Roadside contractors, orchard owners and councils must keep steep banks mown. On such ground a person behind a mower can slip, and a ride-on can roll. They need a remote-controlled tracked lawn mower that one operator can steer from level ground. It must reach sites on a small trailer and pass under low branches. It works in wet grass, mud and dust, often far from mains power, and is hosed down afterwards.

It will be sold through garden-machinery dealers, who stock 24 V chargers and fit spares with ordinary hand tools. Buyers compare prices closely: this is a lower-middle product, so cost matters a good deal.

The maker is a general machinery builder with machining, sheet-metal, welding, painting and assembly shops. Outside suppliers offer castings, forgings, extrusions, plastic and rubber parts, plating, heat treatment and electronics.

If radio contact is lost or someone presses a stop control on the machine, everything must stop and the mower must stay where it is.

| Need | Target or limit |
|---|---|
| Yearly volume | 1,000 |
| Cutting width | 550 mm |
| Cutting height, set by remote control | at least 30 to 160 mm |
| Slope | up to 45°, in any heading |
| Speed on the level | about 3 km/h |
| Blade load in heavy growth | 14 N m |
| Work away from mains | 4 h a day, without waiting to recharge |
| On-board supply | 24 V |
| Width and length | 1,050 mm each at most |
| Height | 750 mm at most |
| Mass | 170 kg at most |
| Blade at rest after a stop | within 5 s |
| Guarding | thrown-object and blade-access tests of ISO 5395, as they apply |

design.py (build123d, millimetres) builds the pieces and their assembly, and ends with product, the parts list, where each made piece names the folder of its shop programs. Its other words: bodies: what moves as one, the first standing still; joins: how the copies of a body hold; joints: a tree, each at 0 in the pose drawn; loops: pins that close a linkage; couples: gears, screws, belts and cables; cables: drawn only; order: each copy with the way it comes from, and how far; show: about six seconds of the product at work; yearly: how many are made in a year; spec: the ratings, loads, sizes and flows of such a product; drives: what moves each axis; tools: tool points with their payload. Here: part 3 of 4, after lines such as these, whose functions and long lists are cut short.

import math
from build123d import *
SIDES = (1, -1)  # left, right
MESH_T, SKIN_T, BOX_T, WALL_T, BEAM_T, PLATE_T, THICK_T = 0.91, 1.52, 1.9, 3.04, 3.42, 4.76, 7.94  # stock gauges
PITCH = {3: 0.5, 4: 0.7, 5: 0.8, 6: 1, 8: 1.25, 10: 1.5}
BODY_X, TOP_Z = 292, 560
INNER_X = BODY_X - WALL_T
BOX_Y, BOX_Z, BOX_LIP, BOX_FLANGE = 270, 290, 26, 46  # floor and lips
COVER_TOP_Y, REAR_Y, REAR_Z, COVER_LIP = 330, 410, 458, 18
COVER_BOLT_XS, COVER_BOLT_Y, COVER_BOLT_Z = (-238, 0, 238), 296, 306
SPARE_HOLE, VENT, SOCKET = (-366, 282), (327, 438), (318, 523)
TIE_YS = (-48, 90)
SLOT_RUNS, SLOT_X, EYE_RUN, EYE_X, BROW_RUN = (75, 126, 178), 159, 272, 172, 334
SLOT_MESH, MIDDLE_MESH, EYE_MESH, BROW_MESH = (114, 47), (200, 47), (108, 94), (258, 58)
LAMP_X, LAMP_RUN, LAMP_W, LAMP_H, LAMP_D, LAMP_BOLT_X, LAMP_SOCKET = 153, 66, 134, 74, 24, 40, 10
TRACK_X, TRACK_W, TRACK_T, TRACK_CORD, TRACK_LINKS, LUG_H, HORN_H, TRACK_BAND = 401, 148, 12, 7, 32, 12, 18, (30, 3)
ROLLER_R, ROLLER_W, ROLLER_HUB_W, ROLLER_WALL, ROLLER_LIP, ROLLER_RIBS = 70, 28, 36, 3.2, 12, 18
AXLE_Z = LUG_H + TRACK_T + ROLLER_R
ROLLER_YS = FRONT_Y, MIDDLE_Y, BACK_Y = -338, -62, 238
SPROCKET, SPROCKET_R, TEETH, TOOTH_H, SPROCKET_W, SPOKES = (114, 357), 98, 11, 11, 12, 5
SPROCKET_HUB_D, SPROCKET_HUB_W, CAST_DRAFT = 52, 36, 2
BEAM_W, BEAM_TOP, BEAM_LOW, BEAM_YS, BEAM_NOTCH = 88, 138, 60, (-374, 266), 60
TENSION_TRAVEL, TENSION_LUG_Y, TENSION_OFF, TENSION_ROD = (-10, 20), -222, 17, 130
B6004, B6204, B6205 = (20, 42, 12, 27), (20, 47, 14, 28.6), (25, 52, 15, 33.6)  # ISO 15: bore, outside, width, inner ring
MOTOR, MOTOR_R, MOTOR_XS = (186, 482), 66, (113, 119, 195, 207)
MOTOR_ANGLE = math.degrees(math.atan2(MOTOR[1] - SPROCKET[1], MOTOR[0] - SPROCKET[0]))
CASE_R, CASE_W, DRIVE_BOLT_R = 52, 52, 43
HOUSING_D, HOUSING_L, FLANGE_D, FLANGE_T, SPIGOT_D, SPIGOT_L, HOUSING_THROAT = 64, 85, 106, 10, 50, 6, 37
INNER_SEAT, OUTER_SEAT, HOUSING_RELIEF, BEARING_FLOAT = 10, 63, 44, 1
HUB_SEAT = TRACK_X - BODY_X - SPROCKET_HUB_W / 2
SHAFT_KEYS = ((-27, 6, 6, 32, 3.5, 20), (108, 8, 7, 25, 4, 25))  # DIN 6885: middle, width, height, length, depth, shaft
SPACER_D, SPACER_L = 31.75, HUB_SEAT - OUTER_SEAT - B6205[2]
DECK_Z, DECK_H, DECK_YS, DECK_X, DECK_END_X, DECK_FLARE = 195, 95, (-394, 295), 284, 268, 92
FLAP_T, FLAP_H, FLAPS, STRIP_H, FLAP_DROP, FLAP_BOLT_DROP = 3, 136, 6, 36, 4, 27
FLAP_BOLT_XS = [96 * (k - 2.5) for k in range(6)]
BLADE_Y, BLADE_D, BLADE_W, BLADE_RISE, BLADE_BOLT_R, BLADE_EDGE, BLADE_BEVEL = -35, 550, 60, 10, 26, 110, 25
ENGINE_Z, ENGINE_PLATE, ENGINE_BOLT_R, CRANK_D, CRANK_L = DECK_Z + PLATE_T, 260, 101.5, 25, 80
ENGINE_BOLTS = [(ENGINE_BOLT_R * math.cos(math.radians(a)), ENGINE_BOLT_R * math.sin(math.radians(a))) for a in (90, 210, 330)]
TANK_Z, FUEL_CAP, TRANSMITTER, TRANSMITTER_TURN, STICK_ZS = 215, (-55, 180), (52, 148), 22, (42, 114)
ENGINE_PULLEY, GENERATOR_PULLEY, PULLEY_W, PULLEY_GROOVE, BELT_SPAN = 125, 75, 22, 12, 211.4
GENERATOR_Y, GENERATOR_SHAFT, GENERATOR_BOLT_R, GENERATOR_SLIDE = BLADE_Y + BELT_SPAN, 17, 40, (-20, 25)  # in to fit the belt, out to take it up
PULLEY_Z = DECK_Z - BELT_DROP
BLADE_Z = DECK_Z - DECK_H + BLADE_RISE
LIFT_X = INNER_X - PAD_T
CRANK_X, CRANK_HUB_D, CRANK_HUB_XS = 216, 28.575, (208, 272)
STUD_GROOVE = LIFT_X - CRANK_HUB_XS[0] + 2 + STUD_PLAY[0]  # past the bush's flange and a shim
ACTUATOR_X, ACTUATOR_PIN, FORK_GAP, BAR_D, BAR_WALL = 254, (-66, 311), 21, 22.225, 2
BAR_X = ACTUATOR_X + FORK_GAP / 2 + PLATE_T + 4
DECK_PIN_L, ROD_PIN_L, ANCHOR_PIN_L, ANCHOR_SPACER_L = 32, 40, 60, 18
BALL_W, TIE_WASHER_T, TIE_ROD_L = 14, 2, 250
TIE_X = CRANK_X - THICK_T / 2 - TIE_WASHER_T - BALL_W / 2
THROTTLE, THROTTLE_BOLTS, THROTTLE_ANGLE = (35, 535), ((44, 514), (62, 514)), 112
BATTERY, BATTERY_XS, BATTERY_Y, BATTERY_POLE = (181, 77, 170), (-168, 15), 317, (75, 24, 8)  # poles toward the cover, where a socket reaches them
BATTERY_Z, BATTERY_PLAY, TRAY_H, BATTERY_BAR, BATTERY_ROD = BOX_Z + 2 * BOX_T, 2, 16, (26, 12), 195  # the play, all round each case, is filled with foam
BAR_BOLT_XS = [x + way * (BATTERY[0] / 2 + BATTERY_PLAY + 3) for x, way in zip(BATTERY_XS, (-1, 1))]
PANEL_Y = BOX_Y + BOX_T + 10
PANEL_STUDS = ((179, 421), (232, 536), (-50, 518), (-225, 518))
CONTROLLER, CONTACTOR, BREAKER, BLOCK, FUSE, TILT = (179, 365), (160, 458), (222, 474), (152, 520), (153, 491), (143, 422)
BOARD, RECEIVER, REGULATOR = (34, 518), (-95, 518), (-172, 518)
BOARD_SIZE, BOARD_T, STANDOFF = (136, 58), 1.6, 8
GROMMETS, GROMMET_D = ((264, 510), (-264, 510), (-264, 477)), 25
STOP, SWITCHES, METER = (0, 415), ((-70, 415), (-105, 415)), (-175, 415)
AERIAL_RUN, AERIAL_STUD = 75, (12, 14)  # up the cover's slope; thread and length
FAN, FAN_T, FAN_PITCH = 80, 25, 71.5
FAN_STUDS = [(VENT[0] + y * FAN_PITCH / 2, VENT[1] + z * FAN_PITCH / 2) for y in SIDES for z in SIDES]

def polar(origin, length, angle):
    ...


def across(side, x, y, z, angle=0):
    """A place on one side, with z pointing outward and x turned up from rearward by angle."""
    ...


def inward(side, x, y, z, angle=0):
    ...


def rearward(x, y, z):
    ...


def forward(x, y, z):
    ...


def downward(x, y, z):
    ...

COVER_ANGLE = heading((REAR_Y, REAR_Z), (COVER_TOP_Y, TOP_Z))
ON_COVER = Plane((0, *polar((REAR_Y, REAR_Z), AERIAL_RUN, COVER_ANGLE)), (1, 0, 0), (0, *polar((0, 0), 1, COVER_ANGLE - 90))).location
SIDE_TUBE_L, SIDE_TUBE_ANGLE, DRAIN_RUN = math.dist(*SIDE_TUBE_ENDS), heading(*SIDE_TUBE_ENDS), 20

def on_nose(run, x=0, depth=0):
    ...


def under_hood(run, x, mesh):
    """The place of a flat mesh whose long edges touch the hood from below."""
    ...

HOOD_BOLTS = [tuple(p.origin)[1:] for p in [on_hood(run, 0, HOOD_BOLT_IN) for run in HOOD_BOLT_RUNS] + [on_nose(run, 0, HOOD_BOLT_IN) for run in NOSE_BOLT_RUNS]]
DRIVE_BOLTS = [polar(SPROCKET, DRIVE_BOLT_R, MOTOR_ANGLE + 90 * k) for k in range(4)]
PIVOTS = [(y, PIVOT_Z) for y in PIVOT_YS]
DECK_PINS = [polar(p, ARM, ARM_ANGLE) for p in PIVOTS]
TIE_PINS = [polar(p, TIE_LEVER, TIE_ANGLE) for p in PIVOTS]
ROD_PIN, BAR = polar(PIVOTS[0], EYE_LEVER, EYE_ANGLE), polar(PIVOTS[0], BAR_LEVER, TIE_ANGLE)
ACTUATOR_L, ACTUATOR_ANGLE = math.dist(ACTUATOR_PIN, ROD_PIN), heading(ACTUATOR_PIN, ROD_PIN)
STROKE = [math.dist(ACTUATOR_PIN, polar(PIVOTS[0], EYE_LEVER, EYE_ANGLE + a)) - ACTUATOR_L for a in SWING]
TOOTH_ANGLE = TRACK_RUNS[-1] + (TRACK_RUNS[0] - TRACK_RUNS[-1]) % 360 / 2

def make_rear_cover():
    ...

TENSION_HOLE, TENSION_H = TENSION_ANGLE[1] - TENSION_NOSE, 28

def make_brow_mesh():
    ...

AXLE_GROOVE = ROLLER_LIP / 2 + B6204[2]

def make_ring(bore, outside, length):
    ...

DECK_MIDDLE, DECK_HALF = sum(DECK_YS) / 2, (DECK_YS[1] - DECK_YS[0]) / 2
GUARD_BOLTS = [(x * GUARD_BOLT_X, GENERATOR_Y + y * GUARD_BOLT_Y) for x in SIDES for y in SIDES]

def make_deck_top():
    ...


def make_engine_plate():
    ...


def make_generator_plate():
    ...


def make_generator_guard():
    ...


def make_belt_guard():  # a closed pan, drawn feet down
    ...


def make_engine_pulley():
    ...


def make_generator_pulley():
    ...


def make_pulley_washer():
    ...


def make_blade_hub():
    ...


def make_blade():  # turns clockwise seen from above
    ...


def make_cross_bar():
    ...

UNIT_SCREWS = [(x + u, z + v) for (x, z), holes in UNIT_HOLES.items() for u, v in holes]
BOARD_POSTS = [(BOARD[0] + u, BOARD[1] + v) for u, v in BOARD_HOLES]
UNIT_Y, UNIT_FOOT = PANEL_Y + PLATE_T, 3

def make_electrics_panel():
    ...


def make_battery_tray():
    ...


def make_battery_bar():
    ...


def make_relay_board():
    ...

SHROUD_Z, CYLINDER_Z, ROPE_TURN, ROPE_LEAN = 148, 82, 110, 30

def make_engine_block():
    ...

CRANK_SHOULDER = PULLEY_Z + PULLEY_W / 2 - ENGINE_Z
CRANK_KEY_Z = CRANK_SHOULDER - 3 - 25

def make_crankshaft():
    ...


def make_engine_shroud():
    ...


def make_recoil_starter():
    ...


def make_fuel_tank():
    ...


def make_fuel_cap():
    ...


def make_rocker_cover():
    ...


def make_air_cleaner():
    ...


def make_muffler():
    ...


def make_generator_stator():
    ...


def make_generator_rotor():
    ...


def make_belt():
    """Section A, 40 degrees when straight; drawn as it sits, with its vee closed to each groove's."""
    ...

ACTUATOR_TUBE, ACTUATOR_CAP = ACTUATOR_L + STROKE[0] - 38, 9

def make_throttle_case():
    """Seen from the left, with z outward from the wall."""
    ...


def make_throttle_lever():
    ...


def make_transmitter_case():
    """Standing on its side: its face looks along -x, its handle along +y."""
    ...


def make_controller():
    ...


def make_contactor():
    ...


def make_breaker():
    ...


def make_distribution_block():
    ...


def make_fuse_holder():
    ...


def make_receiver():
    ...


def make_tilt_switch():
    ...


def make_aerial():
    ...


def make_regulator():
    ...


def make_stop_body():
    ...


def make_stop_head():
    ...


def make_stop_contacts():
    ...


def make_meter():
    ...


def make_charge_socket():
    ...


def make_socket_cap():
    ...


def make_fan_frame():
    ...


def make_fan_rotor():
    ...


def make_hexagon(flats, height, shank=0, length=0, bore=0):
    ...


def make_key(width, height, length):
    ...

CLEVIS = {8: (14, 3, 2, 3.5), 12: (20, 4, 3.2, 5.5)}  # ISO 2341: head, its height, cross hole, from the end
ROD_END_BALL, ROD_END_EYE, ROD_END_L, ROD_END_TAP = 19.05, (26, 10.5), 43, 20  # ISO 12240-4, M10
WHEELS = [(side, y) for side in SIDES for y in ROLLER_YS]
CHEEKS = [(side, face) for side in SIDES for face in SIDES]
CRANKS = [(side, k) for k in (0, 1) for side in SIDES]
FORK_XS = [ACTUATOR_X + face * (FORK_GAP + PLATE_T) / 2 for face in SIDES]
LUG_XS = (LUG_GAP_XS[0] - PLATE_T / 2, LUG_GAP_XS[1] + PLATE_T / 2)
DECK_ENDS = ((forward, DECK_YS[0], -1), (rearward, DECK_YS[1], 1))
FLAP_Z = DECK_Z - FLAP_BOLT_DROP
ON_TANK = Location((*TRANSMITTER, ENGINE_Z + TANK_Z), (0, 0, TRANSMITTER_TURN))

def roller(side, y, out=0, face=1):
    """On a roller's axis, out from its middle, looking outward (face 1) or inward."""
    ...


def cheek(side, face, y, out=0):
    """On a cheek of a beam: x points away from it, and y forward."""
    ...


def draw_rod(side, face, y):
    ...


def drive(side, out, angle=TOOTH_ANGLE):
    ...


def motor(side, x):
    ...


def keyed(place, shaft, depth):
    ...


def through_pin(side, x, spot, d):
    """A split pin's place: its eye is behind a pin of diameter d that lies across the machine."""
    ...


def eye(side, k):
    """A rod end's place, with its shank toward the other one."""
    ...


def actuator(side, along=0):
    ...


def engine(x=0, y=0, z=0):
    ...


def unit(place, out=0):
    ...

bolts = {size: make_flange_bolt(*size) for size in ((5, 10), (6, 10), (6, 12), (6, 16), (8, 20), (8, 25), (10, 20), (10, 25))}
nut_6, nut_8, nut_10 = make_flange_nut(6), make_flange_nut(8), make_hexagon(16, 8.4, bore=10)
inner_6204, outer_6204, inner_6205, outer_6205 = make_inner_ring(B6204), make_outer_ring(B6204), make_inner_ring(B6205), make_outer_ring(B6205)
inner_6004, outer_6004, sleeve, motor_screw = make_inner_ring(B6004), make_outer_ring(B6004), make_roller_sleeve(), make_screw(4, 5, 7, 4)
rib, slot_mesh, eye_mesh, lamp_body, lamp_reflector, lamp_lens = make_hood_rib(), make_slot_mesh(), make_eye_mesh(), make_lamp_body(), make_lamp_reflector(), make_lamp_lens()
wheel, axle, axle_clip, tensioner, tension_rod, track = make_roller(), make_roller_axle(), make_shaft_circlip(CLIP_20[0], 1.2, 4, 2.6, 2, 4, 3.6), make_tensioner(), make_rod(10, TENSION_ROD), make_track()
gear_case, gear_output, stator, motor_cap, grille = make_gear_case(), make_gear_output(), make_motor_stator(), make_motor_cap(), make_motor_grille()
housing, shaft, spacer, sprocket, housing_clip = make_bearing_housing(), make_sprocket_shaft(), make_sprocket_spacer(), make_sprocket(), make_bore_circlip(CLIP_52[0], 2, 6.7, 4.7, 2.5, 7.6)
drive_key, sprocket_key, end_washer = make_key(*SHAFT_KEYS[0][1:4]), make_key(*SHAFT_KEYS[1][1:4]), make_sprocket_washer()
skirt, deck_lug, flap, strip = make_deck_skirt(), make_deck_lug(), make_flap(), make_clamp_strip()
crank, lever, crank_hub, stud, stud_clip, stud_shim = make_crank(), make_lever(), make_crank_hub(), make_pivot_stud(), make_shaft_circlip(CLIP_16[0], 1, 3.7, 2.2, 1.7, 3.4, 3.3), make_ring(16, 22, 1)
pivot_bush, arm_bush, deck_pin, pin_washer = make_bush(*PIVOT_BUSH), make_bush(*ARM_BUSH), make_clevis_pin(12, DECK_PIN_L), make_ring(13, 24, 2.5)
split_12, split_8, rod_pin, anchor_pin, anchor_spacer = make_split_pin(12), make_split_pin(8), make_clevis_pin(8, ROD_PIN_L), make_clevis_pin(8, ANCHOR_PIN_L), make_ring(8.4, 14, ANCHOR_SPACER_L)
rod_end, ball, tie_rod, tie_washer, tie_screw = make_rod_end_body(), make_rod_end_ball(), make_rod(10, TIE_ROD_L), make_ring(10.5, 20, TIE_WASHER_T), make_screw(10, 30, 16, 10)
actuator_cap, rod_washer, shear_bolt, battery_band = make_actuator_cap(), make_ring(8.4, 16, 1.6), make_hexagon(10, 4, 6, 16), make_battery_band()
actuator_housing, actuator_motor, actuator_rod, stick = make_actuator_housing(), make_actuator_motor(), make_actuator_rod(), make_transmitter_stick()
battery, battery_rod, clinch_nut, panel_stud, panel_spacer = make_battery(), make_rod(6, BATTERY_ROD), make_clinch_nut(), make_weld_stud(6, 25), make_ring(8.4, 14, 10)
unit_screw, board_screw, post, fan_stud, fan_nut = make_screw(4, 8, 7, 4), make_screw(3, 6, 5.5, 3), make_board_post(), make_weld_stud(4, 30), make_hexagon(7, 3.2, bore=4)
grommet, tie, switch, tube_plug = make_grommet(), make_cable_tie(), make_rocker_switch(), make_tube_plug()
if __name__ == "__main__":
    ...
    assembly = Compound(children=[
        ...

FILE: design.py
        *[under_hood(EYE_RUN, s * EYE_X, EYE_MESH) * eye_mesh for s in SIDES],  # Eye mesh
        under_hood(BROW_RUN, 0, BROW_MESH) * make_brow_mesh(),  # Brow mesh-1
        *[across(s, BODY_X, *spot) * bolts[6, 10] for s in SIDES for spot in HOOD_BOLTS],  # Hood bolt
        *[on_nose(LAMP_RUN, s * LAMP_X).location * lamp_body for s in SIDES],  # Lamp body
        *[on_nose(LAMP_RUN, s * LAMP_X).location * lamp_reflector for s in SIDES],  # Lamp reflector
        *[on_nose(LAMP_RUN, s * LAMP_X).location * lamp_lens for s in SIDES],  # Lamp lens
        *[on_nose(LAMP_RUN, s * LAMP_X + f * LAMP_BOLT_X, SKIN_T).location * Rot(180, 0, 0) * bolts[5, 10] for s, f in CHEEKS],  # Lamp bolt
        Location() * make_rear_cover(),  # Rear cover-1
        *[place * bolts[6, 10] for x in COVER_BOLT_XS for place in (Pos(x, COVER_BOLT_Y, TOP_Z), rearward(x, REAR_Y, COVER_BOLT_Z))],  # Cover bolt
        *[place * clinch_nut for x in COVER_BOLT_XS for place in (downward(x, COVER_BOLT_Y, TOP_Z - SKIN_T - BOX_T), forward(x, REAR_Y - SKIN_T - BOX_T, COVER_BOLT_Z))],  # Clinch nut
        *[roller(s, y) * wheel for s, y in WHEELS],  # Roller
        *[roller(s, y) * sleeve for s, y in WHEELS],  # Roller sleeve
        *[roller(s, y) * axle for s, y in WHEELS],  # Roller axle
        *[roller(s, y, ROLLER_LIP / 2, f) * inner_6204 for s, y in WHEELS for f in SIDES],  # Roller bearing inner
        *[roller(s, y, ROLLER_LIP / 2, f) * outer_6204 for s, y in WHEELS for f in SIDES],  # Roller bearing outer
        *[roller(s, y, AXLE_GROOVE + 0.05, f) * axle_clip for s, y in WHEELS for f in SIDES],  # Axle circlip
        *[roller(s, y, BEAM_W / 2 + PLATE_T * (y == FRONT_Y), f) * bolts[10, 20] for s, y in WHEELS for f in SIDES],  # Axle bolt
        *[cheek(s, f, FRONT_Y + TENSION_HOLE) * tensioner for s, f in CHEEKS],  # Tensioner
        *[draw_rod(s, f, FRONT_Y + TENSION_HOLE - PLATE_T - 2 + TENSION_ROD) * tension_rod for s, f in CHEEKS],  # Tension rod
        *[draw_rod(s, f, y) * nut_10 for s, f in CHEEKS for y in (FRONT_Y + TENSION_HOLE, TENSION_LUG_Y - THICK_T / 2 - 8.4, TENSION_LUG_Y + THICK_T / 2)],  # Tension nut
        *[Pos(s * TRACK_X, 0, 0) * track for s in SIDES],  # Track
        *[drive(s, -WALL_T, MOTOR_ANGLE) * gear_case for s in SIDES],  # Gear case
        *[drive(s, -WALL_T) * gear_output for s in SIDES],  # Gear output
        *[motor(s, MOTOR_XS[2]) * stator for s in SIDES],  # Motor stator
        *[motor(s, MOTOR_XS[1]) * motor_cap for s in SIDES],  # Motor cap
        *[motor(s, MOTOR_XS[0]) * grille for s in SIDES],  # Motor grille
        *[motor(s, MOTOR_XS[0] + 1) * Rot(180, 0, 60 * k) * Pos(MOTOR_R - 2, 0, 0) * motor_screw for s in SIDES for k in range(6)],  # Motor screw
        *[drive(s, 0, MOTOR_ANGLE) * housing for s in SIDES],  # Bearing housing
        *[across(s, BODY_X + FLANGE_T, *spot) * bolts[8, 25] for s in SIDES for spot in DRIVE_BOLTS],  # Drive bolt
        *[drive(s, 0) * shaft for s in SIDES],  # Sprocket shaft
        *[drive(s, INNER_SEAT) * inner_6004 for s in SIDES],  # Small bearing inner
        *[drive(s, INNER_SEAT) * outer_6004 for s in SIDES],  # Small bearing outer
        *[drive(s, OUTER_SEAT) * inner_6205 for s in SIDES],  # Large bearing inner
        *[drive(s, OUTER_SEAT) * outer_6205 for s in SIDES],  # Large bearing outer
        *[drive(s, OUTER_SEAT + B6205[2] + 0.05) * housing_clip for s in SIDES],  # Housing circlip
        *[keyed(drive(s, SHAFT_KEYS[0][0]), B6004[0], SHAFT_KEYS[0][4]) * drive_key for s in SIDES],  # Drive key
        *[keyed(drive(s, SHAFT_KEYS[1][0]), B6205[0], SHAFT_KEYS[1][4]) * sprocket_key for s in SIDES],  # Sprocket key
        *[drive(s, HUB_SEAT - SPACER_L) * spacer for s in SIDES],  # Sprocket spacer
        *[drive(s, TRACK_X - BODY_X) * sprocket for s in SIDES],  # Sprocket
        *[drive(s, HUB_SEAT + SPROCKET_HUB_W) * end_washer for s in SIDES],  # Sprocket washer
        *[drive(s, HUB_SEAT + SPROCKET_HUB_W + PLATE_T) * bolts[10, 25] for s in SIDES],  # Sprocket bolt
        Pos(0, 0, DECK_Z) * make_deck_top(),  # Deck top-1
        *[Location((0, DECK_MIDDLE, DECK_Z), (0, 0, a)) * skirt for a in (0, 180)],  # Deck skirt
        Pos(0, BLADE_Y, DECK_Z) * make_engine_plate(),  # Engine plate-1
        *[Pos(s * x, *DECK_PINS[k]) * deck_lug for s, k in CRANKS for x in LUG_XS],  # Deck lug
        *[face(0, y, FLAP_Z) * flap for face, y, _ in DECK_ENDS],  # Flap
        *[face(0, y + way * FLAP_T, FLAP_Z) * strip for face, y, way in DECK_ENDS],  # Clamp strip
        *[face(x, y + way * (FLAP_T + WALL_T), FLAP_Z) * bolts[8, 20] for face, y, way in DECK_ENDS for x in FLAP_BOLT_XS],  # Flap bolt
        *[face(x, y - way * WALL_T, FLAP_Z) * Rot(180, 0, 0) * nut_8 for face, y, way in DECK_ENDS for x in FLAP_BOLT_XS],  # Flap nut
        engine() * make_engine_block(),  # Engine block-1
        engine() * make_crankshaft(),  # Crankshaft-1
        engine() * make_engine_shroud(),  # Engine shroud-1
        engine() * make_recoil_starter(),  # Recoil starter-1
        engine() * make_fuel_tank(),  # Fuel tank-1
        engine(*FUEL_CAP, TANK_Z) * make_fuel_cap(),  # Fuel cap-1
        engine() * forward(0, -222, CYLINDER_Z) * make_rocker_cover(),  # Rocker cover-1
        engine(123, -170, CYLINDER_Z) * make_air_cleaner(),  # Air cleaner-1
        engine(-123, -170, CYLINDER_Z) * make_muffler(),  # Muffler-1
        *[downward(x, BLADE_Y + y, DECK_Z - WALL_T - SKIN_T * (y < 0)) * bolts[8, 20] for x, y in ENGINE_BOLTS],  # Engine bolt
        keyed(engine(z=CRANK_KEY_Z), CRANK_D, 4) * make_key(8, 7, 50),  # Crank key-1
        Pos(0, BLADE_Y, PULLEY_Z) * make_engine_pulley(),  # Engine pulley-1
        Pos(0, BLADE_Y, BLADE_Z + PLATE_T) * make_blade_hub(),  # Blade hub-1
        Pos(0, BLADE_Y, BLADE_Z) * make_blade(),  # Blade-1
        downward(0, BLADE_Y, BLADE_Z) * make_ring(10.5, 30, 2.5),  # Blade washer-1
        downward(0, BLADE_Y, BLADE_Z - 2.5) * make_hexagon(14.3, 6, 9.525, 38.1),  # Crank bolt-1
        *[downward(s * BLADE_BOLT_R, BLADE_Y, BLADE_Z) * shear_bolt for s in SIDES],  # Blade bolt
        Pos(0, GENERATOR_Y, DECK_Z) * make_generator_plate(),  # Generator plate-1
        engine(y=BELT_SPAN) * make_generator_stator(),  # Generator stator-1
        engine(y=BELT_SPAN) * make_generator_rotor(),  # Generator rotor-1
        *[downward(*polar((0, GENERATOR_Y), GENERATOR_BOLT_R, 45 + 90 * k), DECK_Z) * bolts[6, 16] for k in range(4)],  # Generator bolt
        keyed(Pos(0, GENERATOR_Y, PULLEY_Z), GENERATOR_SHAFT, 3) * make_key(5, 5, 16),  # Generator key-1
        Pos(0, GENERATOR_Y, PULLEY_Z) * make_generator_pulley(),  # Generator pulley-1
        downward(0, GENERATOR_Y, PULLEY_Z - PULLEY_W / 2) * make_pulley_washer(),  # Pulley washer-1
        downward(0, GENERATOR_Y, PULLEY_Z - PULLEY_W / 2 - PLATE_T) * bolts[8, 20],  # Pulley bolt-1
        Pos(0, BLADE_Y, PULLEY_Z) * make_belt(),  # Belt-1
        engine(y=BELT_SPAN) * make_generator_guard(),  # Generator guard-1
        Location((0, BLADE_Y, DECK_Z - WALL_T), (0, 180, 0)) * make_belt_guard(),  # Belt guard-1
        *[Pos(x, y, ENGINE_Z + SKIN_T) * bolts[8, 20] for x, y in GUARD_BOLTS],  # Guard bolt
        *[downward(x, y, DECK_Z - WALL_T - SKIN_T) * nut_8 for x, y in GUARD_BOLTS],  # Guard nut
        *[Pos(s * CRANK_X, *PIVOTS[k]) * crank for s, k in CRANKS],  # Crank
        *[across(s, CRANK_HUB_XS[0], *PIVOTS[k]) * crank_hub for s, k in CRANKS],  # Crank hub
        *[Pos(s * x, *PIVOTS[0]) * lever for s in SIDES for x in FORK_XS],  # Lever
        Pos(0, *BAR) * make_cross_bar(),  # Cross bar-1
        *[across(s, BAR_X, *BAR) * tube_plug for s in SIDES],  # Tube plug
        *[face(s, x, *PIVOTS[k]) * pivot_bush for s, k in CRANKS for face, x in zip((inward, across), CRANK_HUB_XS)],  # Pivot bush
        *[inward(s, LIFT_X, *PIVOTS[k]) * stud for s, k in CRANKS],  # Pivot stud
        *[inward(s, LIFT_X - STUD_GROOVE + 1, *PIVOTS[k]) * stud_shim for s, k in CRANKS],  # Stud shim
        *[inward(s, LIFT_X - STUD_GROOVE - 0.05, *PIVOTS[k]) * stud_clip for s, k in CRANKS],  # Stud circlip
        *[across(s, BODY_X, *PIVOTS[k]) * bolts[10, 20] for s, k in CRANKS],  # Pivot bolt
        *[inward(s, CRANK_X - THICK_T / 2, *DECK_PINS[k]) * arm_bush for s, k in CRANKS],  # Arm bush
        *[across(s, LUG_XS[1] + PLATE_T / 2, *DECK_PINS[k], 90) * deck_pin for s, k in CRANKS],  # Deck pin
        *[inward(s, LUG_XS[0] - PLATE_T / 2, *DECK_PINS[k]) * pin_washer for s, k in CRANKS],  # Pin washer
        *[through_pin(s, LUG_XS[1] + PLATE_T / 2 - DECK_PIN_L + CLEVIS[12][3], DECK_PINS[k], 12) * split_12 for s, k in CRANKS],  # Deck split pin
        *[eye(s, k) * rod_end for s, k in CRANKS],  # Rod end
        *[eye(s, k) * ball for s, k in CRANKS],  # Rod end ball
        *[across(s, TIE_X + BALL_W / 2, *TIE_PINS[k]) * tie_washer for s, k in CRANKS],  # Tie washer
        *[inward(s, TIE_X - BALL_W / 2, *TIE_PINS[k]) * tie_washer for s, k in CRANKS],  # Safety washer
        *[inward(s, TIE_X - BALL_W / 2 - TIE_WASHER_T, *TIE_PINS[k]) * tie_screw for s, k in CRANKS],  # Tie screw
        *[rearward(s * TIE_X, (TIE_PINS[0][0] + TIE_PINS[1][0] + TIE_ROD_L) / 2, TIE_PINS[0][1]) * tie_rod for s in SIDES],  # Tie rod
        *[(rearward, forward)[k](s * TIE_X, TIE_PINS[k][0] + (1 - 2 * k) * ROD_END_L, TIE_PINS[k][1]) * nut_10 for s, k in CRANKS],  # Tie nut
        *[actuator(s) * actuator_housing for s in SIDES],  # Actuator housing
        *[actuator(s) * across(1, 41, 38, 0) * actuator_motor for s in SIDES],  # Actuator motor
        *[actuator(s, ACTUATOR_TUBE) * actuator_cap for s in SIDES],  # Actuator cap
        *[actuator(s, ACTUATOR_L) * actuator_rod for s in SIDES],  # Actuator rod
        *[across(s, FORK_XS[0] + PLATE_T / 2, *ROD_PIN, 90) * rod_pin for s in SIDES],  # Rod pin
        *[inward(s, FORK_XS[1] - PLATE_T / 2, *ROD_PIN) * rod_washer for s in SIDES],  # Rod washer
        *[across(s, BODY_X, *ACTUATOR_PIN, 90) * anchor_pin for s in SIDES],  # Anchor pin
        *[inward(s, LIFT_X - 0.3, *ACTUATOR_PIN) * anchor_spacer for s in SIDES],  # Anchor spacer
        *[through_pin(s, x + CLEVIS[8][3], spot, 8) * split_8 for x, spot in ((FORK_XS[0] + PLATE_T / 2 - ROD_PIN_L, ROD_PIN), (BODY_X - ANCHOR_PIN_L, ACTUATOR_PIN)) for s in SIDES],  # Actuator split pin
        across(1, BODY_X, *THROTTLE) * make_throttle_case(),  # Throttle case-1
        across(1, BODY_X, *THROTTLE, THROTTLE_ANGLE) * make_throttle_lever(),  # Throttle lever-1
        *[inward(1, INNER_X, *spot) * bolts[6, 12] for spot in THROTTLE_BOLTS],  # Throttle bolt
        ON_TANK * make_transmitter_case(),  # Transmitter case-1
        *[ON_TANK * across(-1, 17, 0, z) * stick for z in STICK_ZS],  # Transmitter stick
        Pos(sum(BATTERY_XS) / 2, BATTERY_Y, BOX_Z + BOX_T) * make_battery_tray(),  # Battery tray-1
        *[Pos(x, BATTERY_Y, BATTERY_Z) * battery for x in BATTERY_XS],  # Battery
        *[Location((x, BATTERY_Y, BATTERY_Z), (0, 0, a)) * battery_band for x, a in zip(BATTERY_XS, (0, 180))],  # Battery band
        Pos(sum(BAR_BOLT_XS) / 2, BATTERY_Y, BATTERY_Z + BATTERY[2]) * make_battery_bar(),  # Battery bar-1
        *[downward(x, BATTERY_Y, BOX_Z - 9) * battery_rod for x in BAR_BOLT_XS],  # Battery rod
        *[place * nut_6 for x in BAR_BOLT_XS for place in (downward(x, BATTERY_Y, BOX_Z), Pos(x, BATTERY_Y, BATTERY_Z + BATTERY[2] + BOX_T))],  # Battery nut
        *[rearward(x, BOX_Y + BOX_T, z) * panel_stud for x, z in PANEL_STUDS],  # Panel stud
        *[rearward(x, BOX_Y + BOX_T, z) * panel_spacer for x, z in PANEL_STUDS],  # Panel spacer
        *[unit(spot) * nut_6 for spot in PANEL_STUDS],  # Panel nut
        Pos(0, PANEL_Y, 0) * make_electrics_panel(),  # Electrics panel-1
        unit(CONTROLLER) * make_controller(),  # Motor controller-1
        unit(CONTACTOR) * make_contactor(),  # Contactor-1
        unit(BREAKER) * make_breaker(),  # Breaker-1
        unit(BLOCK) * make_distribution_block(),  # Distribution block-1
        unit(FUSE) * make_fuse_holder(),  # Fuse holder-1
        unit(RECEIVER) * make_receiver(),  # Receiver-1
        unit(REGULATOR) * make_regulator(),  # Regulator-1
        unit(TILT) * make_tilt_switch(),  # Tilt switch-1
        *[unit(spot, UNIT_FOOT) * unit_screw for spot in UNIT_SCREWS],  # Unit screw
        *[unit(spot) * post for spot in BOARD_POSTS],  # Board post
        unit(BOARD, STANDOFF) * make_relay_board(),  # Relay board-1
        *[unit(spot, STANDOFF + BOARD_T) * board_screw for spot in BOARD_POSTS],  # Board screw
        inward(1, INNER_X - 1, *VENT) * make_fan_frame(),  # Fan frame-1
        inward(1, INNER_X - 1, *VENT) * make_fan_rotor(),  # Fan rotor-1

        *[inward(1, INNER_X, *spot) * fan_stud for spot in FAN_STUDS],  # Fan stud
        *[inward(1, INNER_X - 1 - FAN_T, *spot) * fan_nut for spot in FAN_STUDS],  # Fan nut
        across(1, BODY_X, *SOCKET) * make_charge_socket(),  # Charge socket-1
        across(1, BODY_X, *SOCKET) * make_socket_cap(),  # Socket cap-1
        inward(1, INNER_X, *SOCKET) * make_hexagon(24, 4, bore=20),  # Socket nut-1
        rearward(STOP[0], REAR_Y, STOP[1]) * make_stop_body(),  # Stop body-1
        rearward(STOP[0], REAR_Y, STOP[1]) * make_stop_head(),  # Stop head-1
        rearward(STOP[0], REAR_Y, STOP[1]) * make_stop_contacts(),  # Stop contacts-1
        *[rearward(x, REAR_Y, z) * switch for x, z in SWITCHES],  # Rocker switch
        rearward(METER[0], REAR_Y, METER[1]) * make_meter(),  # Voltmeter-1
        ON_COVER * make_aerial(),  # Aerial-1
        ON_COVER * downward(0, 0, -SKIN_T) * make_hexagon(17, 4, bore=AERIAL_STUD[0]),  # Aerial nut-1
        *[forward(x, BOX_Y, z) * grommet for x, z in GROMMETS],  # Grommet
        *[Plane((s * BODY_X, y, TOP_Z), (s, 0, 0), (0, -s, 0)).location * tie for s in SIDES for y in TIE_YS],  # Cable tie
    ])


# ---------------------------------------------------------------- product

RED, DECK_GREY, BLACK, ZINC = "#dc231e paint", "#303445 paint", "black paint", "zinc steel"
S235, S355, DC01 = "mild steel S235", "structural steel S355", "steel DC01"
GEAR_MOTOR = "brushless gear motor 24 V 500 W at 3000 rpm, 3700 rpm light, with Hall sensors, spring brake and 48:1 gearbox, hollow shaft 20"
ENGINE = "vertical-shaft four-stroke petrol engine (motor) with recoil start, 224 cc, 4.5 kW at 3200 rpm, shaft 25 x 80"
ACTUATOR = "electric linear actuator 24 V 60 W, 1500 N, 6 mm/s, stroke 62 made to order, self-locking to 2500 N, with limit switches"
GENERATOR, LAMP, THROTTLE_UNIT = "outer-rotor generator 28 V 1000 W at 5000 rpm", "LED lamp 24 V 6 W, 134 x 74, IP67, with two M5 brass inserts and a keyed socket", "throttle control with friction lever, two M6 inserts and Bowden cable"
STOP_UNIT, FAN_UNIT, RADIO = "latching mushroom stop button, 22 mm, IP65, 24 V", "80 mm fan with brushless motor, 24 V 2.4 W", "2.4 GHz hand transmitter, 7 channels"
ROD_END, CHARGE = "female rod end M10, right-hand, bore 10, 14 kN", "panel charging socket 24 V 10 A with cap and nut"
FOAM_STRIP = "self-adhesive EPDM foam strip 10 x 3, cut to length"
NAMES = ("left", "right")


def of(name, *numbers):
    return [f"{name}-{n}" for n in numbers]


def first(name, count):
    return of(name, *range(1, count + 1))


def each(number, *names):
    return [f"{name}-{number}" for name in names]


def made(name, material, finish, *threads):
    return {name: {"folder": name.lower().replace(" ", "_"), "material": material, "finish": finish, **({"threads": list(threads)} if threads else {})}}


def bought(name, material, finish, grams, *threads, **more):
    return {"bought": name, "material": material, "finish": finish, "grams": grams, **({"threads": list(threads)} if threads else {}), **more}


def tapped(d, start, end, pitch=None):
    return {"male": False, "d": d, "pitch": pitch or PITCH[d], "from": list(start), "to": list(end)}


def threaded(d, start, end, pitch=None):
    return {"male": True, "d": d, "pitch": pitch or PITCH[d], "from": [0, 0, start], "to": [0, 0, end]}


def bolt(d, length, finish=ZINC):
    grams = round(0.0062 * d * d * length + 0.0165 * d**3, 1)
    return bought(f"hex flange bolt M{d} x {length}, class 8.8, zinc plated, DIN 6921", "steel, class 8.8", finish, grams, threaded(d, -PITCH[d], -length))


def nut(d, grams):
    return bought(f"serrated flange nut M{d}, class 8, zinc plated, DIN 6923", "steel, class 8", ZINC, grams, tapped(d, (0, 0, 0), (0, 0, d)))


def weld_stud(d, length, grams):
    return bought(f"weld stud M{d} x {length}, ISO 13918 PT, steel 4.8, copper plated", S235, "copper plated steel", grams, threaded(d, 2, length))


def key(width, height, length):
    return bought(f"parallel key DIN6885 A {width} x {height} x {length}, steel C45", "steel C45", "bright steel", round(0.0073 * width * height * length, 1))


def clevis_pin(d, length, grams):
    return bought(f"clevis pin ISO2341 B {d} x {length}, {CLEVIS[d][2]} mm cross hole, zinc-plated", "free-cutting steel", ZINC, grams)


def hinge(name, on, at, axis=(1, 0, 0), **more):
    return {"name": name, "type": "hinge", "on": on, "moves": name, "at": list(at), "axis": list(axis), **more}


def put(copies, way=None, travel=0, **more):
    return {"put": copies, **({"from": list(way), "travel": travel} if way else {}), **more}


def group(name, *steps):
    return {"group": name, "steps": list(steps)}


X, Y, Z, NX, NY, NZ = (1, 0, 0), (0, 1, 0), (0, 0, 1), (-1, 0, 0), (0, -1, 0), (0, 0, -1)
NOSE_OUT = tuple(on_nose(0).z_dir)
NOSE_IN = tuple(-v for v in NOSE_OUT)
BLACK_PLASTIC, STEEL_RING = "black plastic", "blackened spring steel"

pieces = {
    **made("Left wall", S355, RED), **made("Right wall", S355, RED), **made("Top rail", S235, RED), **made("Cross tube", S235, RED), **made("Rear box", DC01, RED),
    **made("Track beam", S235, RED), **made("Tension lug", S235, RED), **made("Actuator bracket", S235, RED), **made("Bracket web", S235, RED),
    **made("Side tube", S235, RED), **made("Front gusset", S355, RED), **made("Middle gusset", S355, RED), **made("Sprocket post", S355, RED),
    **made("Hood", DC01, RED), **made("Hood rib", S235, RED), **made("Slot mesh", DC01, RED), **made("Middle mesh", DC01, RED), **made("Eye mesh", DC01, RED), **made("Brow mesh", DC01, RED),
    **made("Rear cover", DC01, RED), **made("Roller", "PA6", "#e4d6b4 plastic"), **made("Roller axle", "steel C45", ZINC), **made("Tensioner", S235, "blackened steel"),
    **made("Bearing housing", "aluminium 6061-T6", RED), **made("Sprocket shaft", "steel C45", ZINC), **made("Sprocket spacer", S235, ZINC), **made("Sprocket", "ductile iron", BLACK),
    **made("Deck top", S235, DECK_GREY), **made("Deck skirt", S235, DECK_GREY), **made("Engine plate", S235, DECK_GREY), **made("Deck lug", S235, DECK_GREY),
    **made("Flap", "rubber", "#2c4632 rubber"), **made("Clamp strip", S235, "#3c4156 paint"), **made("Engine pulley", "aluminium 6061-T6", "aluminium"), **made("Generator pulley", "aluminium 6061-T6", "aluminium"),
    **made("Blade hub", "steel C45", ZINC), **made("Blade", "wear steel 450 HB", BLACK), **made("Generator plate", S235, BLACK), **made("Generator guard", DC01, BLACK), **made("Belt guard", DC01, BLACK),
    **made("Crank", S235, BLACK), **made("Crank hub", S235, BLACK), **made("Lever", S235, BLACK), **made("Cross bar", S235, BLACK), **made("Pivot stud", "steel C45", ZINC),
    **made("Battery tray", DC01, RED), **made("Battery bar", DC01, BLACK), **made("Electrics panel", "aluminium 5052-H32", "aluminium"), **made("Relay board", "FR4", "green plastic"),
    **made("Sprocket washer", S235, ZINC), **made("Pulley washer", S235, ZINC), **made("Roller sleeve", S235, ZINC),
    **made("Front pad", S355, RED), **made("Rear pad", S355, RED), **made("Hood rest", S235, RED), **made("Cover ledge", DC01, RED),
    "Track": bought("rubber track 148 x 60 x 32 with steel cords and cores", "rubber", "#2b2a2e rubber", 9600, flexible=True),
    "Gear case": bought(GEAR_MOTOR, "aluminium and steel", BLACK, 2900, *[tapped(8, (*spot, 0), (*spot, -18)) for spot in [polar((0, 0), DRIVE_BOLT_R, 90 * k) for k in range(4)]]),
    "Gear output": bought(GEAR_MOTOR, "steel", "bright steel", 180),
    "Motor stator": bought(GEAR_MOTOR, "aluminium, steel and copper", "aluminium", 2900),
    "Motor cap": bought(GEAR_MOTOR, "aluminium", BLACK, 350),
    "Motor grille": bought(GEAR_MOTOR, "pa6", "#4a1414 plastic", 30),
    "Motor screw": bought(GEAR_MOTOR, "steel", ZINC, 1.4),
    "Engine block": bought(ENGINE, "aluminium and steel", "dark grey paint", 10700, *[tapped(8, (x, y, 0), (x, y, 15)) for x, y in ENGINE_BOLTS]),
    "Crankshaft": bought(ENGINE, "steel", "bright steel", 1050, tapped(9.525, (0, 0, -CRANK_L), (0, 0, 28 - CRANK_L), 1.058)),
    "Engine shroud": bought(ENGINE, "pp", BLACK_PLASTIC, 600),
    "Recoil starter": bought(ENGINE, "steel", BLACK, 550),
    "Fuel tank": bought(ENGINE, "hdpe", BLACK_PLASTIC, 400),
    "Fuel cap": bought(ENGINE, "hdpe", "#d8352a plastic", 40),
    "Rocker cover": bought(ENGINE, "steel", ZINC, 150),
    "Air cleaner": bought(ENGINE, "pp", BLACK_PLASTIC, 350),
    "Muffler": bought(ENGINE, "steel", BLACK, 1100),
    "Generator stator": bought(GENERATOR, "aluminium, steel and copper", "aluminium", 1900, *[tapped(6, (*spot, 0), (*spot, 14)) for spot in [polar((0, 0), GENERATOR_BOLT_R, 45 + 90 * k) for k in range(4)]]),
    "Generator rotor": bought(GENERATOR, "steel", BLACK, 1100, tapped(8, (0, 0, CRANK_SHOULDER - PULLEY_W + 1), (0, 0, CRANK_SHOULDER - PULLEY_W + 19))),
    "Belt": bought("V-belt A, 13 x 8, inside length 710", "rubber", "black rubber", 78, flexible=True),
    "Actuator housing": bought(ACTUATOR, "aluminium and zinc", "aluminium", 450),
    "Actuator motor": bought(ACTUATOR, "steel", "#8c909a paint", 270),
    "Actuator cap": bought(ACTUATOR, "pa6", BLACK_PLASTIC, 7),
    "Actuator rod": bought(ACTUATOR, "stainless steel", "chrome", 270),
    "Lamp body": bought(LAMP, "pc", "#ee4a50 plastic", 70, *[tapped(5, (x * LAMP_BOLT_X, 0, 0), (x * LAMP_BOLT_X, 0, 10)) for x in SIDES]),
    "Lamp reflector": bought(LAMP, "pc", "#e2e2e6 plastic", 30),
    "Lamp lens": bought(LAMP, "pc", "clear", 45),
    "Throttle case": bought(THROTTLE_UNIT, "pa6", BLACK_PLASTIC, 80, *[tapped(6, (y - THROTTLE[0], z - THROTTLE[1], 0), (y - THROTTLE[0], z - THROTTLE[1], 11)) for y, z in THROTTLE_BOLTS]),
    "Throttle lever": bought(THROTTLE_UNIT, "pa6", BLACK_PLASTIC, 30),
    "Transmitter case": bought(RADIO, "abs", "#dcdcea plastic", 480),
    "Transmitter stick": bought(RADIO, "abs", "dark grey plastic", 15),
    "Battery": bought("sealed lead-acid battery 12 V 20 Ah, 181 x 77 x 170", "abs and lead", BLACK_PLASTIC, 6100),
    "Motor controller": bought("dual brushless motor controller 24 V, 2 x 50 A peak, with Hall and radio inputs, and an enable input that also feeds its brake outputs", "aluminium", BLACK, 650),
    "Contactor": bought("DC contactor 100 A, 24 V coil with suppressor", "pa6", BLACK_PLASTIC, 160),
    "Breaker": bought("two-pole DC circuit breaker 63 A", "pa6", "white plastic", 220),
    "Distribution block": bought("two-pole distribution block 100 A with outlets fused at 50, 10 and 3 A", "pa6 and brass", "white plastic", 90),
    "Fuse holder": bought("blade fuse holder with 10 A fuse, 32 V", "pa6 and brass", BLACK_PLASTIC, 20),
    "Receiver": bought("2.4 GHz receiver, 7 channels, 5 V, with fail-safe and aerial socket", "abs", BLACK_PLASTIC, 20),
    "Aerial": bought("2.4 GHz puck aerial 44 x 15, IP67, with M12 stud, gasket and coaxial lead", "abs", BLACK_PLASTIC, 35, threaded(AERIAL_STUD[0], -0.5, -AERIAL_STUD[1], 1)),
    "Aerial nut": bought("thin panel nut M12x1, hexagon 17, 4 thick, brass", "brass", "brass", 4.7, tapped(AERIAL_STUD[0], (0, 0, 0), (0, 0, 4), 1)),
    "Tilt switch": bought("damped tilt switch 24 V 3 A, sealed, opens beyond 55 degrees in any direction", "pa6", BLACK_PLASTIC, 30),
    "Regulator": bought("three-phase rectifier-regulator 28 V 40 A", "aluminium", "aluminium", 260),
    "Fan frame": bought(FAN_UNIT, "pbt, glass-filled", BLACK_PLASTIC, 44),
    "Fan rotor": bought(FAN_UNIT, "pbt, glass-filled", "dark grey plastic", 30),
    "Charge socket": bought(CHARGE, "pa6", "#f06a28 plastic", 20, threaded(20, -1, -16, 1.5)),
    "Socket cap": bought(CHARGE, "pa6", "#e6d8d4 plastic", 5),
    "Socket nut": bought("panel nut M20 x 1.5, nylon", "pa6", BLACK_PLASTIC, 2, tapped(20, (0, 0, 0), (0, 0, 4), 1.5)),
    "Stop body": bought(STOP_UNIT, "pa6", "yellow plastic", 14, threaded(22, -0.5, -14, 1.5)),
    "Stop head": bought(STOP_UNIT, "pa6", "red plastic", 14),
    "Stop contacts": bought("contact block 2 NC with fixing ring, for a 22 mm stop button", "pa6", "grey plastic", 32, tapped(22, (0, 0, -SKIN_T), (0, 0, -14), 1.5)),
    "Rocker switch": bought("sealed snap-in rocker switch 24 V 10 A, IP65, for a 19.2 x 12.9 cut-out", "pa66", BLACK_PLASTIC, 5),
    "Cover seal": bought(FOAM_STRIP, "foam", "black rubber", 1.5, flexible=True), "Battery band": bought(FOAM_STRIP, "foam", "black rubber", 2.4, flexible=True),
    "Voltmeter": bought("snap-in panel voltmeter 8 to 30 V, 48 x 29", "abs", BLACK_PLASTIC, 20),
    "Grommet": bought("three-way rubber grommet for a 25 mm hole, cables 9 + 5 + 5, 2 mm panel", "rubber", "black rubber", 4, flexible=True),
    "Cable tie": bought("cable tie 4.8 x 200, nylon, 220 N", "pa66", BLACK_PLASTIC, 1.5, flexible=True),
    **{f"{name} bearing {ring}": bought(f"sealed ball bearing {size}-2RS", "bearing steel", "bright steel", grams)
       for name, size, rings in (("Roller", 6204, (34, 72)), ("Small", 6004, (23, 46)), ("Large", 6205, (43, 85))) for ring, grams in zip(("inner", "outer"), rings)},
    "Axle circlip": bought("shaft circlip DIN 471 20 x 1.2, groove 19 x 1.3", "spring steel", STEEL_RING, 1.3, flexible=True),
    "Stud circlip": bought("shaft circlip DIN 471 16 x 1, groove 15.2 x 1.1", "spring steel", STEEL_RING, 0.8, flexible=True),
    "Housing circlip": bought("bore circlip DIN 472 52 x 2, groove 55 x 2.15", "spring steel", STEEL_RING, 8.8, flexible=True),
    "Pivot bush": bought("flanged plain bush 16 x 18 x 12, flange 24, plastic", "filled pa6 with solid lubricant", "dark grey plastic", 1.2),
    "Arm bush": bought("flanged plain bush 12 x 14 x 9, flange 20, plastic", "filled pa6 with solid lubricant", "dark grey plastic", 0.8),
    "Rod end": bought(ROD_END, ZINC, ZINC, 55, tapped(10, (0, 0, -ROD_END_L), (0, 0, ROD_END_TAP - ROD_END_L))),
    "Rod end ball": bought(ROD_END, "bearing steel", "chrome", 17),
    "Drive key": key(*SHAFT_KEYS[0][1:4]), "Sprocket key": key(*SHAFT_KEYS[1][1:4]), "Crank key": key(8, 7, 50), "Generator key": key(5, 5, 16),
    "Deck pin": clevis_pin(12, DECK_PIN_L, 37), "Rod pin": clevis_pin(8, ROD_PIN_L, 19), "Anchor pin": clevis_pin(8, ANCHOR_PIN_L, 27),
    "Deck split pin": bought("cotter 3.2 x 20 to ISO 1234, zinc-plated, driven home and its legs spread", "mild steel", ZINC, 1.4),
    "Actuator split pin": bought("opened split pin ISO1234 2 x 16, in 8 mm pin, zinc-plated steel", "mild steel", ZINC, 0.4),
    "Hood bolt": bolt(6, 10, "yellow zinc steel"), "Cover bolt": bolt(6, 10, "yellow zinc steel"), "Lamp bolt": bolt(5, 10), "Axle bolt": bolt(10, 20), "Drive bolt": bolt(8, 25), "Sprocket bolt": bolt(10, 25),
    "Flap bolt": bolt(8, 20), "Engine bolt": bolt(8, 20), "Generator bolt": bolt(6, 16), "Pulley bolt": bolt(8, 20), "Guard bolt": bolt(8, 20), "Pivot bolt": bolt(10, 20), "Throttle bolt": bolt(6, 12),
    "Flap nut": nut(8, 7.9), "Guard nut": nut(8, 7.9), "Battery nut": nut(6, 3.8), "Panel nut": nut(6, 3.8), "Panel stud": weld_stud(6, 25, 4.6), "Fan stud": weld_stud(4, 30, 2.4),
    "Crank bolt": bought("hexagon blade bolt 3/8-24 UNF x 1-1/2, grade 8", "steel, class 10.9", ZINC, 28, threaded(9.525, -8, -38.1, 1.058)),
    "Blade bolt": bought("hexagon shear bolt M6 x 16, class 4.8, zinc plated, ISO 4018", "steel, class 4.8", ZINC, 5.8, threaded(6, -1, -16)),
    "Blade washer": bought("large washer ISO7093 M10, 30 x 2.5, hardened 300 HV, zinc steel", "hardened steel", ZINC, 12),
    "Square plug": bought("ribbed plug for square tube 25.4 x 1.6, black", "ldpe", BLACK_PLASTIC, 4),
    "Tube plug": bought("ribbed plug for round tube 22 x 2, black", "ldpe", BLACK_PLASTIC, 2),
    "Stud shim": bought("shim ring DIN 988 16 x 22 x 1", "steel", ZINC, 1.4),
    "Anchor spacer": bought(f"nylon spacer sleeve M8 x {ANCHOR_SPACER_L}, outside 14", "pa6", BLACK_PLASTIC, 2),
    "Panel spacer": bought("aluminium round spacer M8 x 10, plain, outside 14", "aluminium", "plain aluminium", 2.2),
    "Board post": bought("hexagon standoff M3 x 8, male-female, 5.5 across flats, brass", "brass", "brass", 1.8, threaded(3, 0, -6), tapped(3, (0, 0, STANDOFF), (0, 0, STANDOFF - 6))),
    "Clinch nut": {"bought": "CLINCH M6"}, "Tension rod": {"bought": f"ROD M10x{TENSION_ROD}"}, "Tension nut": {"bought": "ISO4032 M10"}, "Pin washer": {"bought": "ISO7089 M12"}, "Rod washer": {"bought": "ISO7089 M8"},
    "Tie rod": {"bought": f"ROD M10x{TIE_ROD_L}"}, "Tie nut": {"bought": "ISO4032 M10"}, "Tie washer": {"bought": "ISO7089 M10"}, "Safety washer": {"bought": "ISO7089 M10"}, "Tie screw": {"bought": "ISO4762 M10x30"},
    "Battery rod": {"bought": f"ROD M6x{BATTERY_ROD}"}, "Unit screw": {"bought": "ISO4762 M4x8"}, "Board screw": {"bought": "ISO4762 M3x6"}, "Fan nut": {"bought": "ISO4032 M4"},
}

ENGINE_PARTS = each(1, "Engine block", "Engine shroud", "Recoil starter", "Fuel tank", "Fuel cap", "Rocker cover", "Air cleaner", "Muffler")
TRANSMITTER_PARTS = ["Transmitter case-1", *first("Transmitter stick", 2)]
MESHES = [*first("Slot mesh", 6), "Middle mesh-1", *first("Eye mesh", 2), "Brow mesh-1"]
UNITS = each(1, "Motor controller", "Contactor", "Breaker", "Distribution block", "Fuse holder", "Receiver", "Regulator", "Tilt switch")
ROLLER_NAMES = [f"{side} {place} roller" for side in NAMES for place in ("front", "middle", "rear")]


def crank_parts(n):
    return [*each(n, "Crank", "Crank hub", "Arm bush", "Rod end ball", "Tie washer", "Safety washer", "Tie screw"), *of("Pivot bush", 2 * n - 1, 2 * n)]


bodies = {
    "frame": ["Left wall-1"],
    **{name: [*each(n, "Roller", "Roller sleeve"), *of("Roller bearing outer", 2 * n - 1, 2 * n)] for n, name in enumerate(ROLLER_NAMES, 1)},
    "front crank": [*crank_parts(1), *crank_parts(2), *first("Lever", 4), "Cross bar-1", *first("Tube plug", 2), *first("Rod pin", 2), *first("Rod washer", 2), *first("Actuator split pin", 2)],
    "deck": [*each(1, "Deck top", "Engine plate", "Generator plate", "Generator stator", "Generator guard", "Belt guard", "Belt"), *ENGINE_PARTS, *TRANSMITTER_PARTS,
             *first("Deck skirt", 2), *first("Deck lug", 8), *first("Flap", 2), *first("Clamp strip", 2), *first("Flap bolt", 12), *first("Flap nut", 12), *first("Engine bolt", 3),
             *[copy for name in ("Generator bolt", "Guard bolt", "Guard nut", "Deck pin", "Pin washer", "Deck split pin") for copy in first(name, 4)]],
    "blade": [*each(1, "Crankshaft", "Crank key", "Engine pulley", "Blade hub", "Blade", "Blade washer", "Crank bolt"), *first("Blade bolt", 2)],
    "generator": each(1, "Generator rotor", "Generator key", "Generator pulley", "Pulley washer", "Pulley bolt"),
    "throttle": ["Throttle lever-1"], "stop button": ["Stop head-1"], "fan": ["Fan rotor-1"],
}
joints = [
    hinge("front crank", "frame", (0, *PIVOTS[0])), hinge("deck", "front crank", (0, *DECK_PINS[0])),
    hinge("blade", "deck", (0, BLADE_Y, BLADE_Z), NZ), hinge("generator", "deck", (0, GENERATOR_Y, PULLEY_Z), NZ),
    hinge("throttle", "frame", (BODY_X + 16, *THROTTLE), range=[-55, 25], holds_by=["Throttle case-1", "Throttle lever-1"]),
    hinge("fan", "frame", (INNER_X - FAN_T / 2, *VENT)),
    {"name": "stop button", "type": "slide", "on": "frame", "moves": "stop button", "at": [STOP[0], REAR_Y, STOP[1]], "axis": list(NY), "range": [0, 5], "holds_by": ["Stop body-1", "Stop head-1"]},
    *[hinge(name, "frame", (side * TRACK_X, y, AXLE_Z)) for name, (side, y) in zip(ROLLER_NAMES, WHEELS)],
]
couples = [{"follows": "generator", "drive": "blade", "between": ["Generator pulley-1", "Engine pulley-1"], "belt": "Belt-1"}]
drives = [{"joint": "blade", "by": ["Engine block-1", "Crankshaft-1"], "rated": 13.5, "peak": 14, "speed": 18000},
          {"joint": "fan", "by": ["Fan frame-1", "Fan rotor-1"], "rated": 0.004, "peak": 0.008, "speed": 18000}]
loops = []
# MIG fillets on frame, deck and cranks; tacks on the meshes; capacitor-discharge welds on the studs
# Bolts, screws and plain nuts go on with medium threadlocker; the flange nuts are serrated.
# The plastic bushes are sold oversize for H7 bores and are drawn as fitted; the plugs' ribs are left undrawn
# The transmitter is only put down on the tank, and is in the operator's hands when the mower runs
joins = [
    *[["Hood-1", copy, "weld"] for copy in MESHES + first("Hood rib", 2)],
    *[["Deck top-1", copy, "weld"] for copy in ["Engine plate-1", *first("Deck skirt", 2), *first("Deck lug", 8)]],
    *[["Rear box-1", copy, "weld"] for copy in ["Battery tray-1", *first("Panel stud", 4)]], *[["Left wall-1", copy, "weld"] for copy in first("Fan stud", 4)],
    *[["Rear box-1", copy, "press"] for copy in first("Clinch nut", 6)], *[["Rear box-1", copy, "snap"] for copy in first("Grommet", 3)],
    *[["Rear cover-1", copy, "snap"] for copy in ["Voltmeter-1", *first("Rocker switch", 2)]],
    *[[f"Lever-{n}", copy, "weld"] for n in range(1, 5) for copy in ("Cross bar-1", f"Crank hub-{(n + 1) // 2}")],
    *[join for n in range(1, 5) for join in ([*each(n, "Crank", "Crank hub"), "weld"], [*each(n, "Crank", "Arm bush"), "press"])],
    *[[f"Pivot bush-{n}", f"Crank hub-{(n + 1) // 2}", "press"] for n in range(1, 9)],
    *[[f"Roller bearing {ring}-{n}", f"{seat}-{(n + 1) // 2}", "press"] for n in range(1, 13) for ring, seat in (("inner", "Roller axle"), ("outer", "Roller sleeve"))],
    *[[*each(n, "Roller", "Roller sleeve"), "overmould"] for n in range(1, 7)], *[[*each(n, "Battery", "Battery band"), "glue"] for n in (1, 2)],
    *[[f"Axle circlip-{n}", f"Roller axle-{(n + 1) // 2}", "snap"] for n in range(1, 13)], *[[*each(n, "Housing circlip", "Bearing housing"), "snap"] for n in (1, 2)],
    *[[*each(n, "Stud circlip", "Pivot stud"), "snap"] for n in range(1, 5)],
    *[["Cross bar-1", copy, "press"] for copy in first("Tube plug", 2)], ["Socket cap-1", "Charge socket-1", "press"], ["Transmitter case-1", "Fuel tank-1", "rests"],
]
side_steps, gear_steps, crank_steps, deck_steps, actuator_steps = [], [], [], [], []
for n, (side, name) in enumerate(zip(SIDES, NAMES), 1):
    wall, out, back, pair = f"{name.capitalize()} wall-1", (side, 0, 0), (-side, 0, 0), (2 * n - 1, 2 * n)
    gussets = each(n, "Front gusset", "Middle gusset", "Sprocket post")
    bodies[f"{name} sprocket"] = each(n, "Sprocket", "Sprocket shaft", "Gear output", "Drive key", "Sprocket key", "Sprocket spacer", "Sprocket washer", "Sprocket bolt", "Small bearing inner", "Large bearing inner")
    bodies[f"{name} rear crank"] = crank_parts(n + 2)
    bodies[f"{name} tie rod"] = [f"Tie rod-{n}", *of("Rod end", n, n + 2), *of("Tie nut", n, n + 2)]
    bodies[f"{name} actuator"], bodies[f"{name} lift"] = each(n, "Actuator housing", "Actuator motor", "Actuator cap"), [f"Actuator rod-{n}"]
    joints += [hinge(f"{name} sprocket", "frame", (side * TRACK_X, *SPROCKET)), hinge(f"{name} rear crank", "frame", (side * CRANK_X, *PIVOTS[1])),
               hinge(f"{name} tie rod", "front crank", (side * TIE_X, *TIE_PINS[0])), hinge(f"{name} actuator", "frame", (side * ACTUATOR_X, *ACTUATOR_PIN)),
               {"name": f"{name} lift", "type": "slide", "on": f"{name} actuator", "moves": f"{name} lift", "at": [side * ACTUATOR_X, *ROD_PIN], "axis": [0, *polar((0, 0), 1, ACTUATOR_ANGLE)], "range": STROKE}]
    loops += [{"between": [f"{name} rear crank", "deck"], "at": [side * CRANK_X, *DECK_PINS[1]], "axis": list(X)},
              {"between": [f"{name} tie rod", f"{name} rear crank"], "at": [side * TIE_X, *TIE_PINS[1]], "axis": list(X)},
              {"between": [f"{name} lift", "front crank"], "at": [side * ACTUATOR_X, *ROD_PIN], "axis": list(X)}]
    couples += [{"follows": ROLLER_NAMES[k - 1], "drive": f"{name} sprocket", "between": [f"Roller-{k}", f"Sprocket-{n}"], "belt": f"Track-{n}"} for k in range(3 * n - 2, 3 * n + 1)]
    # A track drive gives 67 N m at 62 rpm, and runs 75 rpm, 3 km/h, on the level
    # The actuators' "brake" is their self-locking screw, and both run together off one pair of relays
    drives += [{"joint": f"{name} sprocket", "by": each(n, "Gear case", "Gear output"), "rated": 67, "peak": 134, "speed": 450, "brake": True},
               {"joint": f"{name} lift", "by": each(n, "Actuator housing", "Actuator rod"), "rated": 1500, "peak": 1800, "speed": 6, "brake": True}]
    # A cable tie's "clamp" is its ratchet, pulled tight round rail and wall
    joins += [*[[wall, copy, "weld"] for copy in ["Rear box-1", *first("Cross tube", 2), *gussets, *of("Hood rest", *pair), *each(n, "Track beam", "Top rail", "Side tube", "Front pad", "Rear pad", "Cover ledge")]],
              *[[f"Rear pad-{n}", copy, "weld"] for copy in each(n, "Actuator bracket", "Bracket web")], ["Rear box-1", f"Cover ledge-{n}", "weld"], [*each(n, "Cover ledge", "Cover seal"), "glue"],
              *[[f"Side tube-{n}", copy, "weld"] for copy in gussets], [*each(n, "Actuator bracket", "Bracket web"), "weld"], [*each(n, "Side tube", "Square plug"), "press"],
              *[[f"Track beam-{n}", copy, "weld"] for copy in of("Tension lug", *pair)], *[[wall, copy, "clamp"] for copy in of("Cable tie", *pair)],
              *[[*each(n, f"{size} bearing inner", "Sprocket shaft"), "press"] for size in ("Small", "Large")], [*each(n, "Large bearing outer", "Bearing housing"), "press"]]
    side_steps += [group(f"{name} side", put([wall]), put([f"Track beam-{n}"], NZ, 40), put([f"Side tube-{n}"], out, 40), put(gussets, out, 40),
                         put([f"Tension lug-{pair[0]}"], out, 40), put([f"Tension lug-{pair[1]}"], back, 40),
                         put([*each(n, "Top rail", "Front pad", "Rear pad", "Cover ledge"), *of("Hood rest", *pair)], back, 40), put([f"Actuator bracket-{n}"], back, 40),
                         put([f"Bracket web-{n}"], Z, 20), *([put(first("Fan stud", 4), back, 40)] if side > 0 else []))]
    for k in range(3 * n - 2, 3 * n + 1):
        outer, inner = 2 * k - 1, 2 * k
        gear_steps += [group(f"wheel {k}", put([f"Roller sleeve-{k}"]), put([f"Roller-{k}"], out, 45)),  # the sleeve stands in the roller's mould
                       group(ROLLER_NAMES[k - 1], put([f"Roller axle-{k}"]), put(each(outer, "Roller bearing inner", "Roller bearing outer"), out, 45), put([f"@wheel {k}"], back, 65),
                             put(each(inner, "Roller bearing inner", "Roller bearing outer"), back, 45), put([f"Axle circlip-{outer}"], out, 30), put([f"Axle circlip-{inner}"], back, 30)),
                       put([f"@{ROLLER_NAMES[k - 1]}"], NZ, 120)]
        if k % 3 == 1:
            gear_steps += [step for t in pair for step in (
                group(f"tensioner {t}", put([f"Tensioner-{t}"]), put([f"Tension rod-{t}"], Y, 10), put([f"Tension nut-{3 * t - 2}"], Y, 130), put([f"Tension nut-{3 * t - 1}"], Y, 50)),
                put([f"@tensioner {t}"], NY, 60), put([f"Tension nut-{3 * t}"], Y, 40))]
        gear_steps += [put([f"Axle bolt-{outer}"], out, 25), put([f"Axle bolt-{inner}"], back, 25)]
    gear_steps += [
        group(f"{name} shaft", put([f"Sprocket shaft-{n}"]), put(each(n, "Small bearing inner", "Small bearing outer"), back, 80), put(each(n, "Large bearing inner", "Large bearing outer"), out, 70)),
        group(f"{name} housing", put([f"Bearing housing-{n}"]), put([f"@{name} shaft"], out, 140), put([f"Housing circlip-{n}"], out, 60),
              put([f"Sprocket spacer-{n}"], out, 60), put(each(n, "Drive key", "Sprocket key"), (0, *polar((0, 0), 1, TOOTH_ANGLE)), 10)),
        put([f"@{name} housing"], out, 70), put(each(n, "Gear case", "Gear output", "Motor stator", "Motor cap", "Motor grille") + of("Motor screw", *range(6 * n - 5, 6 * n + 1)), back, 70),
        put(of("Drive bolt", *range(4 * n - 3, 4 * n + 1)), out, 30),
        *[put([copy], out, 60) for copy in each(n, "Sprocket", "Sprocket washer", "Sprocket bolt")],
        put([f"Track-{n}"], in_place="wound")]  # endless: levered on with the front roller slid back, then tensioned
    for k in (n, n + 2):
        crank_steps += [put([f"Pivot bush-{2 * k - 1}", f"Arm bush-{k}"], back, 15), put([f"Pivot bush-{2 * k}"], out, 15), put([f"Pivot stud-{k}"], out, 80), put([f"Stud shim-{k}"], back, 10), put([f"Stud circlip-{k}"], back, 10)]
        deck_steps += [put([f"Deck pin-{k}"], out, 40), put([f"Pin washer-{k}"], back, 15), put([f"Deck split pin-{k}"], in_place="opened")]
    deck_steps += [group(f"{name} tie", put([f"Tie rod-{n}"]), put([f"Tie nut-{n}"], NY, 30), put([f"Tie nut-{n + 2}"], Y, 30), put(each(n, "Rod end", "Rod end ball"), NY, 20), put(each(n + 2, "Rod end", "Rod end ball"), Y, 20)),
                   put(of("Tie washer", n, n + 2), back, 10), put([f"@{name} tie"], back, 20), put(of("Safety washer", n, n + 2), back, 10), put(of("Tie screw", n, n + 2), back, 32)]
    actuator_steps += [put([f"Anchor spacer-{n}"], path=[[0, -40, 50], [-side * 10, 0, 0], [0, 0, 220]]),
                       put(each(n, "Actuator housing", "Actuator motor", "Actuator cap", "Actuator rod"), path=[[0, 0, 29], [0, 20, 0], [0, 0, 100], [0, -50, 0], [0, 0, 150]]),
                       put(each(n, "Rod pin", "Anchor pin"), out, 65), put([f"Rod washer-{n}"], path=[[-side * 10, 0, 0], [0, 40, -10]]), put(of("Actuator split pin", n, n + 2), in_place="opened")]

order = [
    *side_steps,
    group("box", put(["Rear box-1"]), put(["Battery tray-1"], Z, 30), put(of("Clinch nut", 1, 3, 5), NZ, 10), put(of("Clinch nut", 2, 4, 6), NY, 10), put(first("Panel stud", 4), Y, 30)),
    put(["@left side"]), put(["@box"], NX, 40), put(first("Cross tube", 2), NX, 40), put(["@right side"], NX, 60),
    put(first("Cover seal", 2), (0, *polar((0, 0), 1, COVER_ANGLE - 90)), 20),
    put(first("Square plug", 2), (0, *polar((0, 0), 1, SIDE_TUBE_ANGLE)), 20), *gear_steps,
    put(each(1, "Throttle case", "Throttle lever"), X, 30), put(first("Throttle bolt", 2), NX, 15),
    group("front lift", put(["Cross bar-1"]), put(["Lever-2"], X, 50), put(["Lever-1"], X, 50), put(["Lever-4"], NX, 50), put(["Lever-3"], NX, 50),
          put(["Crank hub-1"], X, 70), put(["Crank hub-2"], NX, 70), put(["Crank-1"], NX, 30), put(["Crank-2"], X, 30),
          put(["Tube plug-1"], X, 20), put(["Tube plug-2"], NX, 20), *crank_steps[0:5], *crank_steps[10:15]),
    group("left rear lift", put(["Crank hub-3"]), put(["Crank-3"], NX, 30), *crank_steps[5:10]),
    group("right rear lift", put(["Crank hub-4"]), put(["Crank-4"], X, 30), *crank_steps[15:20]),
    group("generator set", put(["Generator plate-1"]), put(each(1, "Generator stator", "Generator rotor"), Z, 60), put(first("Generator bolt", 4), NZ, 20), put(["Generator key-1"], X, 10),
          *[put([copy], NZ, 30) for copy in each(1, "Generator pulley", "Pulley washer", "Pulley bolt")]),
